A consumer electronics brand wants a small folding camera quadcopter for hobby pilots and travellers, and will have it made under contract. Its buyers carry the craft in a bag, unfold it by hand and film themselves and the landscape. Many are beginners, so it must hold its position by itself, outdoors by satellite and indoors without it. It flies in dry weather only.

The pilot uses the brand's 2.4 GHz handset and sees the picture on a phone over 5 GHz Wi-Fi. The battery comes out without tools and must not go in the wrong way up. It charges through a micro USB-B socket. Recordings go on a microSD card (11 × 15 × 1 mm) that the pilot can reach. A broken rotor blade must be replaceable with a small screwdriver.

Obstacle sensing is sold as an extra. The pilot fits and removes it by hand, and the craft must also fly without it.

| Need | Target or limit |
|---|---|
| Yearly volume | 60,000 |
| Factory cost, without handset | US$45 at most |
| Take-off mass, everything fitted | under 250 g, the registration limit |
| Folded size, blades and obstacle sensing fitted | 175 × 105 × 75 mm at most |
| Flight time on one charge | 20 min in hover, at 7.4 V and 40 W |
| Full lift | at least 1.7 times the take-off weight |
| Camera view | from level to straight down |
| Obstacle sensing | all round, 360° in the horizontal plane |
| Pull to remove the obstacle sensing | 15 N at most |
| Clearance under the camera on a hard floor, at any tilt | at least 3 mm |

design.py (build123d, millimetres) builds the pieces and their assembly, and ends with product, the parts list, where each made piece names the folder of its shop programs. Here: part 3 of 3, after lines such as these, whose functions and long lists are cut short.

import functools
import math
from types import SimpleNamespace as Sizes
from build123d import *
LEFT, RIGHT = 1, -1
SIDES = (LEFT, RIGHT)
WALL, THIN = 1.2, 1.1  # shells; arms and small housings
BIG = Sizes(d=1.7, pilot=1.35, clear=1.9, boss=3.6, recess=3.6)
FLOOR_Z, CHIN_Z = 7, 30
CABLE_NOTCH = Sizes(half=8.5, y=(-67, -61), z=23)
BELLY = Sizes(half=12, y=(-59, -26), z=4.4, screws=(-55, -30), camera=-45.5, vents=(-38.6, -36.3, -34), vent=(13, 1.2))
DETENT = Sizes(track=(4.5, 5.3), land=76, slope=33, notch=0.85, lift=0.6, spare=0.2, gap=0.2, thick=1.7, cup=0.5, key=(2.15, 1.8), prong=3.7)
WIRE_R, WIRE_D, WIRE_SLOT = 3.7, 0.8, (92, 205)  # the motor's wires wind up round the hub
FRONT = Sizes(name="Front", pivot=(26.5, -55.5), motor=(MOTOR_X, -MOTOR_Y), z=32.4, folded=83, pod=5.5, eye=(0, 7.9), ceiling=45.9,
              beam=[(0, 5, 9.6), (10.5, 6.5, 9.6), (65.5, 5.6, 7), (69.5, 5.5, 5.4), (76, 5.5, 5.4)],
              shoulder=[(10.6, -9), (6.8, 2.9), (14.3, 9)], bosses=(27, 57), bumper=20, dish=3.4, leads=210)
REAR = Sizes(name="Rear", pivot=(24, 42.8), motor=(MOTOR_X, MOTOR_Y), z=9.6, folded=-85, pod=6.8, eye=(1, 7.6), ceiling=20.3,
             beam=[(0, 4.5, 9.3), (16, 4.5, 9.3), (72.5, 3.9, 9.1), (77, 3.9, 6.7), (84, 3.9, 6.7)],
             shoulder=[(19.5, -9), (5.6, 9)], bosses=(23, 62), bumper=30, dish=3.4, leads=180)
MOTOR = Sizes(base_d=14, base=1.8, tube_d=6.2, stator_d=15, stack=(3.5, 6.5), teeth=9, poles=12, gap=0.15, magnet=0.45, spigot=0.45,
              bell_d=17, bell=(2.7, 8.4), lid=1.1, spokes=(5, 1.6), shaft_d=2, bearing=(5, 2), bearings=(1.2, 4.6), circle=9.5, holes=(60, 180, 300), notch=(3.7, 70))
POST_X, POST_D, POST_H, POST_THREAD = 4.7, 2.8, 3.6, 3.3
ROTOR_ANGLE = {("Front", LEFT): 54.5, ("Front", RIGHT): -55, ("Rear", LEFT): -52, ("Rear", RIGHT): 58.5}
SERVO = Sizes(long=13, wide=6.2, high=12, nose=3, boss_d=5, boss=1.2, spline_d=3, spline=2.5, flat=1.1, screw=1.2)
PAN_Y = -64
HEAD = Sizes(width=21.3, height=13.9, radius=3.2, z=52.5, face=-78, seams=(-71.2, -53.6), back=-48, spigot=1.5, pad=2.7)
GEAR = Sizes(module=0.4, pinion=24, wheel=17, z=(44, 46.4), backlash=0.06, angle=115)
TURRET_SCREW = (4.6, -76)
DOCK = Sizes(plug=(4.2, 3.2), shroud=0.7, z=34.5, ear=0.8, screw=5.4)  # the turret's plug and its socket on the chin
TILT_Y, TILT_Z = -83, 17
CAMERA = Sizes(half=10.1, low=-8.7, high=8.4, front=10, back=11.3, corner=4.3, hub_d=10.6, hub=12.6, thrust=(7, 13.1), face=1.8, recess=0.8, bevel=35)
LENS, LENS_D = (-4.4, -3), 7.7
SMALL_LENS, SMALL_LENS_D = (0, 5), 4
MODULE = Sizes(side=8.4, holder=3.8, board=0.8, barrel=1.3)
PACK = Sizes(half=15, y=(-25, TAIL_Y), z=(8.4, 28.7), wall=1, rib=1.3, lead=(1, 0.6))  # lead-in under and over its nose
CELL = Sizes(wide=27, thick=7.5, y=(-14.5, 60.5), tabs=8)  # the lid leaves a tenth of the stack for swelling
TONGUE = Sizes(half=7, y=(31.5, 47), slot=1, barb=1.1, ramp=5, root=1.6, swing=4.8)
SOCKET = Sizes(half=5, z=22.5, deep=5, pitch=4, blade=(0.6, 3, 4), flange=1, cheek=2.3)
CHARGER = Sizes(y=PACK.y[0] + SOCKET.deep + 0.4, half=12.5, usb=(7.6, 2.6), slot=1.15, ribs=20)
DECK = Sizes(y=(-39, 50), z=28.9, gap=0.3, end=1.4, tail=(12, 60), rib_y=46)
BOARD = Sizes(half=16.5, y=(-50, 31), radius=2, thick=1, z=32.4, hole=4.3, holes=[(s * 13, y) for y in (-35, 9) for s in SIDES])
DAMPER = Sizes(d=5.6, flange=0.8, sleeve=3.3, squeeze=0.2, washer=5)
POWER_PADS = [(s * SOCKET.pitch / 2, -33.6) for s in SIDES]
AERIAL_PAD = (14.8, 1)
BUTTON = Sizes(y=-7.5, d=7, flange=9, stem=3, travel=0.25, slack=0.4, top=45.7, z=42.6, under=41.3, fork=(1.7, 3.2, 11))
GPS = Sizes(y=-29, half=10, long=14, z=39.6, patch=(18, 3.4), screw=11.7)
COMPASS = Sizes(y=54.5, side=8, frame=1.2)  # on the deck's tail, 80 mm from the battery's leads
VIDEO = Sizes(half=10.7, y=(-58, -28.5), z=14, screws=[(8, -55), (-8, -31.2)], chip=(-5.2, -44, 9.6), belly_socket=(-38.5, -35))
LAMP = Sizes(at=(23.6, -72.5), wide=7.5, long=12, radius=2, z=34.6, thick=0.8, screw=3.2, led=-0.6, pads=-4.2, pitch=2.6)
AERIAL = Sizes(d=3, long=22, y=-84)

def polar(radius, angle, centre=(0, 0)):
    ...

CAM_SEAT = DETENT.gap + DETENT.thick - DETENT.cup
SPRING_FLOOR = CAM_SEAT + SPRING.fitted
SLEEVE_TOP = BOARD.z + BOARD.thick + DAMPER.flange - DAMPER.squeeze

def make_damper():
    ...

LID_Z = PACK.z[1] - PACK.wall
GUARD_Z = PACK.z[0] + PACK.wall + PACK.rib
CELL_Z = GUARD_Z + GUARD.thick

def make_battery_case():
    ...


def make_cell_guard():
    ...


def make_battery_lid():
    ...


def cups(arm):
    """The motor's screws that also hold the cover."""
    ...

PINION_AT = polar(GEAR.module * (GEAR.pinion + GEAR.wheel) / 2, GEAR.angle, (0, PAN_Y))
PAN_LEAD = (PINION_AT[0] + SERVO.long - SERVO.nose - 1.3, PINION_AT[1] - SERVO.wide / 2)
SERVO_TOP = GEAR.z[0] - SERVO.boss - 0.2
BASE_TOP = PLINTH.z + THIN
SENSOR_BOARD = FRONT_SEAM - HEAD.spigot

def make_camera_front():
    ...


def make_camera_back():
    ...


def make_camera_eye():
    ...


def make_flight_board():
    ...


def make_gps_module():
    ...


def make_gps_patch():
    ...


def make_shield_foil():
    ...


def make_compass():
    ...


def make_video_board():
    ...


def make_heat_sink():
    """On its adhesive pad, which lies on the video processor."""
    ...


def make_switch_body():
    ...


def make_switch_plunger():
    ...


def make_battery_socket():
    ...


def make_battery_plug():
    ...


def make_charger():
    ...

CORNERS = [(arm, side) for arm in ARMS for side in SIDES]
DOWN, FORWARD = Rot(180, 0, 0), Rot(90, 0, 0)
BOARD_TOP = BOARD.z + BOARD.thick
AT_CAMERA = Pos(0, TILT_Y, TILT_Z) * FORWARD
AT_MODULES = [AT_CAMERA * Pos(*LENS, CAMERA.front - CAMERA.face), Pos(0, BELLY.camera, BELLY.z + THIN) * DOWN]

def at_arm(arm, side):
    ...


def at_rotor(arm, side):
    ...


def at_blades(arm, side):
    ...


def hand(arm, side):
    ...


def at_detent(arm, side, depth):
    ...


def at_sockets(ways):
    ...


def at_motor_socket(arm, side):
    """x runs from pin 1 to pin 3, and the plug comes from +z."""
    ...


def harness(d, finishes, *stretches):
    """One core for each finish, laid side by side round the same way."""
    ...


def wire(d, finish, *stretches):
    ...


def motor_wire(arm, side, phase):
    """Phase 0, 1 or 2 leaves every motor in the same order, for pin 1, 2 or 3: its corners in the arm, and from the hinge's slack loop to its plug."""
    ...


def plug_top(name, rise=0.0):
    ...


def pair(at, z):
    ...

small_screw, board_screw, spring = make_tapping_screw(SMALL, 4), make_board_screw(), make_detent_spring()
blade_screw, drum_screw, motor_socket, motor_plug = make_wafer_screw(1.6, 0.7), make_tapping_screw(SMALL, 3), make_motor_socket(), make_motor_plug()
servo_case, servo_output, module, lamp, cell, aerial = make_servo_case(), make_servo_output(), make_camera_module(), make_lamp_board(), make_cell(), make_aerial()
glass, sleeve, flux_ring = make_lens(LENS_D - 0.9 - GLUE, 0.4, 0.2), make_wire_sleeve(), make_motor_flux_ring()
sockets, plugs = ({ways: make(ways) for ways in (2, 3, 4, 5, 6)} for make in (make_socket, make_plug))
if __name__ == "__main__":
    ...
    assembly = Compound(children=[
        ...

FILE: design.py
        AT_CAMERA * make_camera_front(),  # Camera front-1
        AT_CAMERA * make_camera_back(),  # Camera back-1
        AT_CAMERA * Pos(*SMALL_LENS, CAMERA.front - CAMERA.face) * make_camera_eye(),  # Camera eye-1
        *[place * module for place in AT_MODULES],  # Camera module
        *[place * Pos(0, 0, MODULE.barrel - 0.7) * glass for place in AT_MODULES],  # Camera lens
        Pos(0, 0, BOARD.z) * make_flight_board(),  # Flight board-1
        *[Pos(*at, BOARD.z - DAMPER.flange) * make_damper() for at in BOARD.holes],  # Board damper
        *[Pos(*at, SLEEVE_TOP) * board_screw for at in BOARD.holes],  # Board screw
        Pos(0, BUTTON.y, BOARD_TOP) * make_switch_body(),  # Switch body-1
        Pos(0, BUTTON.y, BOARD_TOP) * make_switch_plunger(),  # Switch plunger-1
        *[place * sockets[2] for place in at_sockets(2)],  # Two-way socket
        *[place * sockets[3] for place in at_sockets(3)],  # Three-way socket
        *[place * sockets[4] for place in at_sockets(4)],  # Four-way socket
        *[place * sockets[5] for place in at_sockets(5)],  # Five-way socket
        *[place * sockets[6] for place in at_sockets(6)],  # Six-way socket
        *[place * plugs[2] for place in at_sockets(2)],  # Two-way plug
        *[place * plugs[3] for place in at_sockets(3)],  # Three-way plug
        *[place * plugs[4] for place in at_sockets(4)],  # Four-way plug
        *[place * plugs[5] for place in at_sockets(5)],  # Five-way plug
        *[place * plugs[6] for place in at_sockets(6)],  # Six-way plug
        *[at_motor_socket(FRONT, side) * motor_socket for side in SIDES],  # Front motor socket
        *[at_motor_socket(REAR, side) * motor_socket for side in SIDES],  # Rear motor socket
        *[at_motor_socket(*corner) * motor_plug for corner in CORNERS],  # Motor plug
        *[place * lamp for place in pair(LAMP.at, LAMP.z)],  # Lamp board
        *[place * Pos(0, LAMP.screw) * small_screw for place in pair(LAMP.at, LAMP.z + LAMP.thick)],  # Lamp screw
        Pos(0, GPS.y, GPS.z) * make_gps_module(),  # Satellite module-1
        Pos(0, GPS.y, GPS.z + 0.8) * make_gps_patch(),  # Satellite patch-1
        Pos(0, GPS.y, GPS.z - 1.8) * make_shield_foil(),  # Shield foil-1
        *[Pos(0, GPS.y + way * GPS.screw, GPS.z) * DOWN * small_screw for way in (1, -1)],  # Module screw
        Pos(0, COMPASS.y, DECK.z + THIN) * make_compass(),  # Compass-1
        Pos(0, 0, VIDEO.z) * make_video_board(),  # Video board-1
        Pos(0, 0, VIDEO.z + 2.2) * make_heat_sink(),  # Heat sink-1
        *[Pos(*at, VIDEO.z + 1) * small_screw for at in VIDEO.screws],  # Video screw
        Pos(AERIAL.long / 2, AERIAL.y, CHIN_Z + WALL + AERIAL.d / 2) * Rot(0, -90, 0) * aerial,  # Wi-Fi aerial-1
        *[Pos(0, y, BELLY.z + 1.4) * DOWN * small_screw for y in BELLY.screws],  # Belly screw
        Pos() * make_battery_plug(),  # Battery plug-1
        Pos() * make_battery_case(),  # Battery case-1
        Pos() * make_battery_lid(),  # Battery lid-1
        Pos(0, 0, GUARD_Z) * make_cell_guard(),  # Cell guard-1
        *[Pos(0, 0, CELL_Z + k * CELL.thick) * cell for k in range(2)],  # Cell
        Pos() * make_battery_socket(),  # Battery socket-1
        Pos() * make_charger(),  # Charging board-1
    ])

    # ------------------------------------------------------------ product
    GREY, DARK = "#7c8190 paint", "#2b2d33 plastic"
    OUTRUNNER = "brushless outrunner motor 1503, 2300 rpm/V, 7.4 V 22 W"
    MICRO_SERVO = "digital micro servo 1.7 g, 5 V 1 W, 270 deg, 20 mN m"
    RANGER = "infrared laser range sensor module 5 V 0.3 W"
    CAMERA_UNIT = "CMOS camera module with M7 lens and flat cable, 3.3 V 0.3 W"
    SATELLITE = "GPS and GLONASS module with 18 mm patch aerial, 5 V 0.2 W"
    TACTILE = "tactile switch TL3305A, 4.5 x 4.5 x 3.8, 12 V 50 mA, 1.6 N"
    MOTOR_LEAD = "Molex Micro-Lock Plus 1.25 {}, 3 ways, 3 A"
    WAYS = {2: "Two", 3: "Three", 4: "Four", 5: "Five", 6: "Six"}

    def made(name, material="ABS", finish=GREY, **more):
        return {name: {"folder": name.lower().replace(" ", "_"), "material": material, "finish": finish, **more}}

    def bought(name, sold_as, finish, material, grams, **more):
        return {name: {"bought": sold_as, "finish": finish, "material": material, "grams": grams, **more}}

    def thread(at, z0, z1, male=False, d=1.6, pitch=0.35):
        return {"male": male, "d": d, "pitch": pitch, "from": [*at, z0], "to": [*at, z1]}

    def copies(name, *numbers):
        return [f"{name}-{n}" for n in numbers]

    def put(names, way=None, travel=20):
        return {"put": [names] if isinstance(names, str) else names, **({"from": way, "travel": travel} if way else {})}

    ABOVE, BELOW, AHEAD, BEHIND = [0, 0, 1], [0, 0, -1], [0, -1, 0], [0, 1, 0]

    pieces = {}
    for name in ("Lower shell", "Upper shell", "Belly cover", "Power button", "Front left arm", "Front right arm", "Rear left arm", "Rear right arm",
                 "Front left cover", "Front right cover", "Rear cover", "Turret plinth", "Turret sleeve", "Turret bezel", "Turret back",
                 "Camera drum", "Camera front", "Camera back", "Battery case", "Battery lid"):
        pieces |= made(name)
    for name in ("Battery tunnel", "Turret base", "Camera bracket"):
        pieces |= made(name, finish=DARK)
    for entry in (
            made("Left eye", "PC", "#1ea0ff plastic"), made("Right eye", "PC", "#1ea0ff plastic"),
            made("Blade A", "PA6", "#a2a2a2 plastic"), made("Blade B", "PA6", "#a2a2a2 plastic"), made("Cell guard", "PC", DARK),
            made("Turret face", "PC", "#15161a plastic"), made("Camera eye", "PC", "#3c4048 plastic"),
            made("Turret spindle", "PA6", "white plastic"), made("Turret pinion", "acetal (POM)", "white plastic"),
            made("Board damper", "silicone", "grey rubber"),
            made("Detent cam", "acetal (POM)", DARK), made("Detent spring", "spring steel", "zinc steel"),
            made("Flight board", "FR4", "green"), made("Lamp board", "FR4", "green"),
            bought("Motor base", OUTRUNNER, "black anodised aluminium", "aluminium", 1.0, threads=[thread(polar(MOTOR.circle / 2, a), 0, MOTOR.base) for a in MOTOR.holes]),
            bought("Motor stator", OUTRUNNER, "blackened steel", "laminated electrical steel", 1.7),
            bought("Motor winding", OUTRUNNER, "copper", "copper", 1.7),
            bought("Motor bearing", OUTRUNNER, "steel", "steel", 0.25),
            bought("Motor bell", OUTRUNNER, "chrome", "aluminium", 1.35,
                   threads=[thread((s * POST_X, 0), MOTOR.bell[1] + POST_H, MOTOR.bell[1] + POST_H - POST_THREAD) for s in SIDES]),
            bought("Motor flux ring", OUTRUNNER, "chrome", "steel", 0.75),
            bought("Motor magnets", OUTRUNNER, "nickel", "neodymium", 0.8),
            bought("Blade screw", "wafer head screw M1.6 x 3, cross recess, with locking patch", "nickel", "steel", 0.1, threads=[thread((0, 0), 0, -3, True)]),
            # The motors' screws bear on ABS: they take no liquid locker, and 25 mN m, which is 11 MPa under the head
            *[bought(name, f"wafer head screw M1.6 x {length}, cross recess, with nylon locking patch", "nickel", "steel", 0.1, threads=[thread((0, 0), 0, -length, True)])
              for name, length in (("Motor screw", 4), ("Short motor screw", 3))],
            bought("Pinion screw", "wafer head screw M1.2 x 3, cross recess, with locking patch", "nickel", "steel", 0.07, threads=[thread((0, 0), 0, -3, True, SERVO.screw, 0.25)]),
            bought("Board screw", "washer head tapping screw 1.7 x 5, cross recess", "nickel", "steel", 0.2, threads=[thread((0, 0), 0, -5, True, BIG.d, -0.6)]),
            bought("Servo case", MICRO_SERVO, "black plastic", "plastic", 1.6),
            bought("Servo output", MICRO_SERVO, "white plastic", "plastic", 0.1, threads=[thread((0, 0), SERVO.boss + SERVO.spline, 0, False, SERVO.screw, 0.25)]),
            bought("Range sensor", RANGER, "black plastic", "plastic", 2), bought("Receiver lens", RANGER, "#55585a plastic", "acrylic", 0.1),
            bought("Emitter lens", RANGER, "#55585a plastic", "acrylic", 0.02),
            bought("Camera module", CAMERA_UNIT, "black plastic", "plastic", 1.2), bought("Camera lens", CAMERA_UNIT, "#14261f plastic", "glass", 0.05),
            bought("Satellite module", SATELLITE, "blue plastic", "FR4", 2.5), bought("Satellite patch", SATELLITE, "#d9b49a plastic", "ceramic", 5),
            bought("Shield foil", "self-adhesive copper foil 0.1", "copper", "copper", 0.3),
            bought("Video board", "5 GHz Wi-Fi video and optical flow module with card slot, 5 V 2 W", "#1b2a22 plastic", "FR4", 5),
            bought("Heat sink", "aluminium heat sink 20 x 20 x 6 with adhesive thermal pad", "black anodised aluminium", "aluminium", 2.8),
            bought("Compass", "three-axis compass module with lead and adhesive pad, I2C, 3.3 V 0.01 W", "#d9772b plastic", "FR4", 0.3),
            *[bought(f"Turret {kind}", f"keyed panel {kind} with ears, 2 x 3 ways, 1.27 pitch, 1 A", "black plastic", "plastic", 0.2) for kind in ("plug", "socket")],
            bought("Front motor socket", MOTOR_LEAD.format("socket, top entry"), "black plastic", "plastic", 0.15),
            bought("Rear motor socket", MOTOR_LEAD.format("socket, side entry"), "black plastic", "plastic", 0.15),
            bought("Motor plug", MOTOR_LEAD.format("plug"), "black plastic", "plastic", 0.08),
            bought("Wire sleeve", "heat-shrink sleeve 3.2, shrunk on the motor's wires", "black rubber", "polyolefin", 0.02),
            bought("Wi-Fi aerial", "5 GHz sleeve dipole aerial", "black rubber", "brass", 0.6),
            bought("Switch body", TACTILE, "steel", "plastic", 0.15), bought("Switch plunger", TACTILE, "black plastic", "plastic", 0.01),
            bought("Cell", "lithium polymer pouch cell 752775, 3.7 V 1800 mAh, 10 C", "aluminium", "lithium polymer", 29),  # 440 Wh/l, 230 Wh/kg
            bought("Charging board", "2S battery protection and USB charging module with thermistor and fuse, 15 A", "green plastic", "FR4", 1.5),
            bought("Battery socket", "two-pole blade battery socket 15 A", "black plastic", "plastic", 0.7),
            bought("Battery plug", "two-pole blade battery plug 15 A", "black plastic", "plastic", 0.7),
            *[bought(f"{word}-way {kind}", f"JST SH 1.0 {kind}, {ways} ways, 1 A", "white plastic", "plastic", 0.03 * ways)
              for ways, word in WAYS.items() for kind in ("socket", "plug")]):
        pieces |= entry
    for size, names in {"TAPPING 1.7x15": ["Pivot screw"], "TAPPING 1.7x10": ["Nose screw"], "TAPPING 1.7x6": ["Turret screw"], "TAPPING 1.4x3": ["Drum screw"],
                        "TAPPING 1.4x4": ["Cover screw", "Lamp screw", "Module screw", "Video screw", "Belly screw", "Bracket screw", "Socket screw"]}.items():
        pieces |= {name: {"bought": size} for name in names}

    bodies = {"body": ["Lower shell-1"],
              "camera": ["Camera back-1", "Camera front-1", "Camera eye-1", "Camera module-1", "Camera lens-1", "Servo case-2"],
              "turret": ["Turret spindle-1", "Turret sleeve-1", "Turret bezel-1", "Turret back-1", "Turret face-1", "Range sensor-1", "Receiver lens-1", "Emitter lens-1"],
              "pan pinion": ["Turret pinion-1", "Servo output-1", "Pinion screw-1"],
              "button": ["Power button-1"], "plunger": ["Switch plunger-1"],
              "battery": ["Battery case-1", "Battery lid-1", "Cell guard-1", "Cell-1", "Cell-2", "Charging board-1", "Battery socket-1"]}
    joints = [{"name": "camera tilt", "type": "hinge", "on": "body", "moves": "camera", "at": [0, TILT_Y, TILT_Z], "axis": [1, 0, 0], "range": [0, 90]},
              {"name": "turret pan", "type": "hinge", "on": "body", "moves": "turret", "at": [0, PAN_Y, HEAD.z], "axis": ABOVE, "range": [-180, 180]},
              {"name": "pan pinion", "type": "hinge", "on": "body", "moves": "pan pinion", "at": [*PINION_AT, GEAR.z[0]], "axis": ABOVE},
              {"name": "power button", "type": "slide", "on": "body", "moves": "button", "at": [0, BUTTON.y, BUTTON.z], "axis": BELOW, "range": [-BUTTON.slack, BUTTON.travel],
               "holds_by": "hand"},
              {"name": "power switch", "type": "slide", "on": "body", "moves": "plunger", "at": [0, BUTTON.y, BOARD_TOP], "axis": BELOW, "range": [0, BUTTON.travel]},
              {"name": "battery", "type": "slide", "on": "body", "moves": "battery", "at": [0, PACK.y[1], PACK.z[0]], "axis": BEHIND, "range": [0, 90], "comes_out": True,
               "after": {"battery latch": TONGUE.swing}, "holds_by": ["Battery case-1", "Lower shell-1"]}]
    latch = {"name": "battery latch", "of": "Battery case-1", "at": [0, TONGUE.y[0], PACK.z[0] + PACK.wall / 2], "axis": [1, 0, 0], "range": [0, TONGUE.swing],
             "box": [[-TONGUE.half - 0.4, TONGUE.y[0], FLOOR_Z], [TONGUE.half + 0.4, TONGUE.y[1] + 0.4, GUARD_Z]]}
    followers, springs = [{"joint": "power switch", "between": ["Switch plunger-1", "Power button-1"], "toward": -1}], []
    drives = [{"joint": "camera tilt", "by": ["Servo output-2", "Servo case-2"], "rated": 0.01, "peak": 0.02, "speed": 60},
              {"joint": "turret pan", "by": ["Servo case-1", "Servo output-1"], "rated": 0.006, "peak": 0.013, "speed": 300}]
    ends = [{"joint": "power button", "at": -BUTTON.slack, "between": ["Power button-1", "Upper shell-1"]},
            {"joint": "power switch", "at": BUTTON.travel, "between": ["Switch plunger-1", "Switch body-1"]},
            {"joint": "battery", "at": 0, "between": ["Battery case-1", "Battery tunnel-1"]}]
    grips, arm_groups, blade_steps, stow, folds = [], [], [], {}, {FRONT.name: {}, REAR.name: {}}
    count = {"Motor screw": 0, "Blade A": 0, "Blade B": 0}

    def following(name, many):
        count[name] += many
        return copies(name, *range(count[name] - many + 1, count[name] + 1))

    # A rotor lifts 55 g at 7200 rpm and 5.3 mN m, and 120 g at 10800 rpm, where the limit that the controller writes to its driver holds it to 3 A
    BLADE_SWING, STOW_SPLAY = (-130, 130), {"Front": 0, "Rear": 7.5}
    for k, (arm, side) in enumerate(CORNERS, 1):
        title = f"{arm.name} {'left' if side == LEFT else 'right'}"
        name, shell = title.lower(), f"{title} arm-1"
        cover = f"{title} cover-1" if arm is FRONT else f"Rear cover-{k - 2}"
        fixed = [f"Motor base-{k}", f"Motor stator-{k}", f"Motor winding-{k}", *copies("Motor bearing", 2 * k - 1, 2 * k)]
        turning = [f"Motor bell-{k}", f"Motor magnets-{k}", f"Motor flux ring-{k}"]
        screws = [*following("Motor screw", len(cups(arm))), *copies("Cover screw", 2 * k - 1, 2 * k)]
        hidden = [f"Short motor screw-{k}"] if arm is FRONT else []
        blades, blade_screws = following("Blade A" if hand(arm, side) > 0 else "Blade B", 2), copies("Blade screw", 2 * k - 1, 2 * k)
        cam, detent, fold = f"Detent cam-{k}", f"{name} detent", arm.fold
        # Before an arm folds, its blades are laid back along it.
        heading = 90 - side * (90 - arm.open) + side * arm.way * STOW_SPLAY[arm.name]
        stowed = {f"{name} rotor": round((hand(arm, side) * (heading + 90 - ROTOR_ANGLE[arm.name, side]) + 180) % 360 - 180, 1),
                  f"{name} blade 1": 90 * hand(arm, side), f"{name} blade 2": -90 * hand(arm, side)}
        bodies |= {f"{name} arm": [shell, cover, f"Wire sleeve-{k}", *fixed, *screws, *hidden], f"{name} rotor": [*turning, *blade_screws], detent: [cam]}
        joints += [{"name": f"{name} fold", "type": "hinge", "on": "body", "moves": f"{name} arm", "at": list(at_arm(arm, side).position), "axis": [0, 0, side * arm.way],
                    "range": [0, fold], "holds_by": [cam, shell], "after": stowed, "lifted": True},
                   {"name": detent, "type": "slide", "on": "body", "moves": detent, "at": list(at_detent(arm, side, DETENT.gap).position), "axis": BELOW,
                    "range": [0, DETENT.lift + DETENT.spare]},
                   {"name": f"{name} rotor", "type": "hinge", "on": f"{name} arm", "moves": f"{name} rotor", "at": list(at_rotor(arm, side).position), "axis": [0, 0, hand(arm, side)]}]
        for n, (blade, place) in enumerate(zip(blades, at_blades(arm, side)), 1):
            bodies[f"{name} blade {n}"] = [blade]
            joints.append({"name": f"{name} blade {n}", "type": "hinge", "on": f"{name} rotor", "moves": f"{name} blade {n}", "at": list(place.position),
                           "axis": [0, 0, hand(arm, side)], "range": list(BLADE_SWING), "holds_by": "load"})
        drives.append({"joint": f"{name} rotor", "by": [fixed[1], turning[1]], "rated": 0.007, "peak": 0.012, "speed": 65000})
        ends += [{"joint": f"{name} fold", "at": 0, "between": [shell, "Upper shell-1" if arm is FRONT else "Lower shell-1"]},
                 {"joint": f"{name} fold", "at": fold, "between": [shell, "Lower shell-1"]}]
        followers.append({"joint": detent, "between": [cam, shell], "toward": -1})
        springs.append({"copy": f"Detent spring-{k}", "from": ["body", list(at_detent(arm, side, SPRING_FLOOR).position)], "to": [detent, list(at_detent(arm, side, CAM_SEAT).position)]})
        grips.append([f"Wire sleeve-{k}", shell, "glue"])
        arm_groups.append({"group": name, "steps": [put(shell), put([*fixed, *turning], ABOVE), put([f"Wire sleeve-{k}", *hidden], BELOW), put(cover, BELOW), put(screws, BELOW)]})
        blade_steps += [put(blades, ABOVE), put(blade_screws, ABOVE)]
        stow |= stowed
        folds[arm.name][f"{name} fold"] = fold

    def running(turns):
        return {joint: 360 * turns * joint.endswith("rotor") for joint in stow}

    socket_names = [f"{WAYS[ways]}-way socket-{n + 1}" for ways in WAYS for n in range(len(at_sockets(ways)))]
    plug_names = [name.replace("socket", "plug") for name in socket_names] + copies("Motor plug", 1, 2, 3, 4)
    socket_names += [*copies("Front motor socket", 1, 2), *copies("Rear motor socket", 1, 2)]
    # Cables. Supply rails:
    #   7.4 V 15 A: two cells, their protection board, battery socket and plug, two leads of 20 AWG that are soldered to J1 before the flight board goes in
    #   5 V 2 A, of which 1.2 A are drawn: step-down converter U1, latched on by the power button (0.2 mA) and held by the controller; 3.3 V 0.6 A: regulator U2
    # Rotor motors, 3 A each at most: sensorless drivers U11 to U14, three FEP wires of 26 AWG (0.14 mm2, 200 C) through each arm to plugs in J11 to J14.
    #   Red, black and white are U, V and W on pins 1 to 3 everywhere; each driver's DIR pin is strapped for the hand of its blades.
    #   The controller sets each driver up over I2C (current limit, stall cut-off, sleep), and watches its speed and fault outputs
    # Turret (5 V, two grounds, pulse, I2C): J3, six cores to its socket on the chin. Inside the turret, the pan servo's three cores, and the range
    #   sensor's four that twist in the hollow spindle, are threaded bare and soldered to its plug
    # Tilt servo (5 V, ground, pulse): J4, three cores; the servos' potentiometers are inside them
    # Eye lamps: switch Q1 and J5, two wires to the right lamp board and two more on to the left one
    # Video board (5 V, ground, serial): J6, four cores; it feeds both cameras by flat cables, and its aerial by a coaxial one
    # Satellite module (5 V, ground, serial): J7, four cores with a loop that lets the upper shell stand 60 mm off
    # Compass (3.3 V, ground, I2C): J8, four cores in a five-way plug whose last way is empty; handset receiver U6: a quarter-wave wire on J2
    # The drivers' DRVOFF line is high until the controller arms it. The handset's stop command raises it, and so does the button by itself, through Q3
    CORES = [f"{colour} rubber" for colour in ("red", "black", "white", "yellow", "green", "blue")]
    (RED, BLACK, WHITE), FLAT, CORE_D = CORES[:3], "#c8781e plastic", 0.5
    cables = []
    for arm, side in CORNERS:
        for phase, finish in enumerate((RED, BLACK, WHITE)):
            inside, loop = motor_wire(arm, side, phase)
            cables.append(wire(WIRE_D, finish, (f"{arm.name.lower()} {'left' if side == LEFT else 'right'} arm", inside), ("body", loop)))
    for side, finish, (x, y) in zip(SIDES, (RED, BLACK), POWER_PADS):
        z, pad, aside = (SOCKET.z + LID_Z) / 2, LAMP.at[1] + LAMP.pads, side * 0.5
        right, left, (px, py, pz) = -LAMP.at[0] - side * LAMP.pitch / 2, LAMP.at[0] - side * LAMP.pitch / 2, plug_top("lamps")
        cables += [wire(1.4, finish, ("body", [(x, PACK.y[0] - 4, z), (x, -51, z), (side * 10.6, -51, z + 1), (side * 10.6, -43, z + 2), (x, y, z + 2), (x, y, BOARD.z)])),
                   *[wire(1.4, finish, ("battery", [(side * way * CELL.tabs, end, CELL_Z + (1 - way / 2) * CELL.thick) for end in (CELL.y[0], CHARGER.y + 0.4)])) for way in (1, -1)],
                   wire(CORE_D, finish, ("body", [(left, pad, LAMP.z), (left, pad, 31.9), (17, aside - 80, 31.9), (-17, aside - 80, 31.9), (right, pad, 31.9), (right, pad, LAMP.z)])),
                   wire(CORE_D, finish, ("body", [(right, pad, LAMP.z + LAMP.thick), (right, pad, 37.6 - aside), (-17.3, -73, 37.6 - aside), (-15.4, -52, 37.6 - aside),
                                               (-15.4, -45, 41.5 - aside), (px, py - aside, 41.5 - aside), (px, py - aside, pz)]))]
    sensor, notch_z = (PAN_Y - SENSOR_BOARD + 2, HEAD.z + HEAD.height / 2 + 2), CABLE_NOTCH.z + 2.5
    (lead_x, lead_y), tails, tails_z = PAN_LEAD, TURRET_SCREW[1] + DOCK.plug[1] / 2, BASE_TOP + DOCK.ear + 0.6
    flat_x, flat_z, belly_z = LENS[0], TILT_Z + LENS[1], BELLY.z + THIN + MODULE.holder + MODULE.board
    cables += [
        *harness(CORE_D, CORES[:3], ("body", [(lead_x, lead_y, SERVO_TOP - SERVO.high + 1.5), (lead_x, lead_y - 1.5, SERVO_TOP - SERVO.high + 1.5), (lead_x, lead_y - 1.4, BASE_TOP - 0.5),
                                              (lead_x, lead_y - 1.5, tails_z + 0.5), (lead_x, -67, tails_z + 0.5), (1.2, -71, tails_z), (1.2, tails, tails_z)])),
        *harness(CORE_D, CORES[:4], ("turret", [(0, *sensor), (0, PAN_Y, sensor[1])]),
                 ("body", [(0, PAN_Y, BASE_TOP - 0.2), (0, PAN_Y - 4.5, BASE_TOP - 0.2), (-0.6, -71.5, tails_z), (-0.6, tails, tails_z)])),
        *harness(CORE_D, CORES, ("body", [(0, tails + DOCK.shroud, DOCK.z + 0.8), (0, -67.5, DOCK.z + 0.5), (15, -65, 34.5), (15.1, -50, 35), (14.4, -42.6, 42.9), plug_top("turret", 4), plug_top("turret")])),
        *harness(CORE_D, CORES[:3], ("camera", [(0, TILT_Y + 1, TILT_Z - SERVO.wide / 2), (0, TILT_Y + 1, 12), (1.5, -74, 11.8)]),
                 ("body", [(1.5, -69.5, 8), (1.5, -65, 13), (1.5, -67.5, notch_z + 1.8), (0, -58.5, notch_z + 1.8), (-13, -53.4, 27.5), (-13, -51.8, 37), (-14.4, -45.6, 42.6),
                           plug_top("tilt", 3.7), plug_top("tilt")])),
        wire(0.2, FLAT, ("camera", [(flat_x, TILT_Y - CAMERA.front + CAMERA.face + MODULE.holder + MODULE.board, flat_z), (flat_x, -85, flat_z), (flat_x, -83, 11.5), (flat_x, -74, 11.5)]),
             ("body", [(flat_x, -69.5, 8), (flat_x, -65, 13), (flat_x, -67.5, notch_z), (flat_x, -59.6, notch_z), (flat_x, -59.6, VIDEO.z + 1.6), (flat_x, VIDEO.y[0] + 0.3, VIDEO.z + 1.6)])),
        wire(0.2, FLAT, ("body", [(0, BELLY.camera, belly_z), (0, BELLY.camera, 10.9), (0, -33, 10.9), (0, -33, 12.2), (0, -52, 12.2), (0, -52, VIDEO.z - 0.5), (0, VIDEO.belly_socket[0], VIDEO.z - 0.5)])),
        *harness(CORE_D, CORES[:4], ("body", [plug_top("video"), plug_top("video", 3.7), (18, -16.8, 42.6), (18, -16.8, 22), (17.6, -30.5, 20.5), (7, -30.8, 20), (7, -30.8, VIDEO.z + 1)])),
        *harness(CORE_D, CORES[:4], ("body", [plug_top("gps"), plug_top("gps", 3.7), (-7, -11, 42.6), (-6, 14, 39.4), (6, 14, 39.4), (6.5, -12, 43), (6, -17.4, 43), (6, -17.4, GPS.z + 0.8)])),
        *harness(CORE_D, CORES[:4], ("body", [plug_top("compass"), plug_top("compass", 3), (-11, 3, 40.5), (-9, 11, 37), (0, 20, 36.5), (0, 44, 34), (0, COMPASS.y - 2.5, 33.6), (0, COMPASS.y - 2.5, DECK.z + THIN + 1)])),
        wire(0.8, BLACK, ("body", [(AERIAL.long / 2, AERIAL.y, CHIN_Z + WALL + AERIAL.d / 2), (17.3, AERIAL.y, 33.6), (17.3, -66, 33), (11, -61, 31), (9, -58.5, 22), (4, -56, 20), (4, -56, VIDEO.z + 1)])),
        wire(CORE_D, WHITE, ("body", [(*AERIAL_PAD, BOARD_TOP), (*AERIAL_PAD, 37), (13, 24, 37), (13, 28, 38.2)]))]

    product = {
        "name": "XKJ K911 Max folding GPS camera quadcopter",
        "yearly": 60000,
        "pieces": pieces,
        "bodies": bodies,
        "joins": [["Left eye-1", "Upper shell-1", "glue"], ["Right eye-1", "Upper shell-1", "glue"],
                  ["Turret spindle-1", "Turret sleeve-1", "press"], ["Turret bezel-1", "Turret sleeve-1", "glue"], ["Turret back-1", "Turret sleeve-1", "glue"],
                  ["Turret face-1", "Turret bezel-1", "glue"], ["Range sensor-1", "Turret bezel-1", "glue"],
                  ["Servo case-1", "Turret base-1", "glue"], ["Servo case-2", "Camera back-1", "glue"],
                  ["Camera front-1", "Camera back-1", "glue"], ["Camera module-1", "Camera front-1", "glue"], ["Camera eye-1", "Camera front-1", "glue"],
                  ["Servo output-2", "Camera drum-1", "press"], ["Turret base-1", "Upper shell-1", "snap"], ["Turret plug-1", "Turret socket-1", "press"],
                  ["Heat sink-1", "Video board-1", "glue"], ["Compass-1", "Battery tunnel-1", "glue"],
                  *[[f"Camera lens-{n}", f"Camera module-{n}", "glue"] for n in (1, 2)], *grips,
                  ["Camera module-2", "Belly cover-1", "glue"], ["Shield foil-1", "Satellite module-1", "glue"], ["Wi-Fi aerial-1", "Lower shell-1", "glue"],
                  ["Switch body-1", "Flight board-1", "solder"], *[[name, "Flight board-1", "solder"] for name in socket_names],
                  *[[plug, socket, "press"] for plug, socket in zip(plug_names, socket_names)],  # friction locks that a finger parts
                  ["Battery plug-1", "Battery tunnel-1", "glue"], ["Battery lid-1", "Battery case-1", "weld"],  # ultrasonic
                  ["Cell guard-1", "Battery case-1", "glue"], ["Cell-1", "Cell guard-1", "glue"], ["Cell-2", "Cell-1", "glue"],
                  ["Battery socket-1", "Charging board-1", "solder"]],
        "joints": joints,
        "stops": ends,
        "followers": followers,
        "springs": springs,
        "limbs": [latch],
        "couples": [{"follows": "pan pinion", "drive": "turret pan", "ratio": -GEAR.wheel / GEAR.pinion, "between": ["Turret pinion-1", "Turret spindle-1"]}],
        "drives": drives,
        "tools": [{"on": "Camera front-1", "at": [LENS[0], TILT_Y - CAMERA.front, TILT_Z + LENS[1]], "payload_kg": 0}],
        "balances": True,
        "cables": cables,
        "order": [
            *arm_groups,
            {"group": "belly", "steps": [put("Belly cover-1"), put(["Camera module-2", "Camera lens-2"], ABOVE)]},
            {"group": "tunnel", "steps": [put("Battery tunnel-1"), put("Compass-1", ABOVE)]},
            {"group": "flight board", "steps": [put("Flight board-1"), put(socket_names, ABOVE), put(["Switch body-1", "Switch plunger-1"], ABOVE), put(copies("Board damper", 1, 2, 3, 4), BELOW)]},
            {"group": "sensor", "steps": [put("Turret bezel-1"), put("Turret face-1", AHEAD), put(["Range sensor-1", "Receiver lens-1", "Emitter lens-1"], BEHIND)]},
            {"group": "turret drive", "steps": [put("Turret base-1"), put(["Servo case-1", "Servo output-1"], ABOVE), put("Turret pinion-1", ABOVE), put(["Pinion screw-1", "Turret plug-1"], ABOVE)]},
            {"group": "turret", "steps": [put("Turret plinth-1"), put("Turret spindle-1", BELOW), put("Turret sleeve-1", ABOVE), put("@sensor", AHEAD), put("Turret back-1", BEHIND),
                                          put("@turret drive", BELOW), put(copies("Turret screw", 1, 2), BELOW)]},
            {"group": "top", "steps": [put("Upper shell-1"), put(["Left eye-1", "Right eye-1", "Power button-1"], BELOW, 30), put(["Satellite module-1", "Satellite patch-1"], BELOW, 30),
                                       put(copies("Module screw", 1, 2), BELOW), put("Shield foil-1", BELOW)]},
            {"group": "camera face", "steps": [put("Camera front-1"), put("Camera eye-1", BEHIND), put(["Camera module-1", "Camera lens-1"], BEHIND)]},
            {"group": "camera", "steps": [put("Camera back-1"), put(["Servo case-2", "Servo output-2"], AHEAD), put("@camera face", AHEAD), put("Camera bracket-1", ABOVE),
                                          put("Camera drum-1", [1, 0, 0]), put("Camera drum-2", [-1, 0, 0]), put("Drum screw-1", [1, 0, 0]), put("Drum screw-2", [-1, 0, 0])]},
            {"group": "battery", "steps": [put("Battery case-1"), *[put(name, ABOVE) for name in ("Cell guard-1", "Cell-1", "Cell-2", "Charging board-1", "Battery socket-1", "Battery lid-1")]]},
            put("Lower shell-1"), put(["Video board-1", "Wi-Fi aerial-1", "Turret socket-1", *copies("Lamp board", 1, 2)], ABOVE, 35),
            put([*copies("Video screw", 1, 2), *copies("Lamp screw", 1, 2), *copies("Socket screw", 1, 2)], ABOVE, 35), put("Heat sink-1", ABOVE, 35),
            put("@belly", BELOW), put(copies("Belly screw", 1, 2), BELOW),
            put("@camera", BELOW, 30), put(copies("Bracket screw", 1, 2), ABOVE), put("@tunnel", ABOVE, 40),
            put(copies("Detent spring", 1, 2, 3, 4), ABOVE), put(copies("Detent cam", 1, 2, 3, 4), ABOVE), *[put("@" + group["group"], ABOVE, 30) for group in arm_groups],
            put("Battery plug-1", ABOVE), put("@flight board", ABOVE), put(copies("Board screw", 1, 2, 3, 4), ABOVE), put(plug_names[:-2], ABOVE), put(plug_names[-2:], BEHIND, 6),
            put("@top", ABOVE, 40), put([*copies("Pivot screw", 1, 2, 3, 4), *copies("Nose screw", 1, 2)], BELOW),
            put("@turret", ABOVE), put("@battery", BEHIND, 95), *blade_steps],
        "show": [{"move": stow, "seconds": 0.5}, {"move": folds["Rear"], "seconds": 0.7}, {"move": folds["Front"], "seconds": 0.7},
                 {"move": dict.fromkeys(folds["Front"], 0), "seconds": 0.7}, {"move": dict.fromkeys(folds["Rear"], 0), "seconds": 0.7},
                 {"move": running(0), "seconds": 0.5, "light": True},
                 {"move": {**running(2), "turret pan": 100, "camera tilt": 90}, "seconds": 1.3, "steady": True},
                 {"move": {**running(4), "turret pan": -100, "camera tilt": 30}, "seconds": 1.3, "steady": True},
                 {"move": {**running(5), "turret pan": 0, "camera tilt": 0}, "seconds": 0.7, "steady": True}],
        "spec": {"grams": 225, "volts": 7.4, "watts": 40, "run_hours": 0.33},
    }
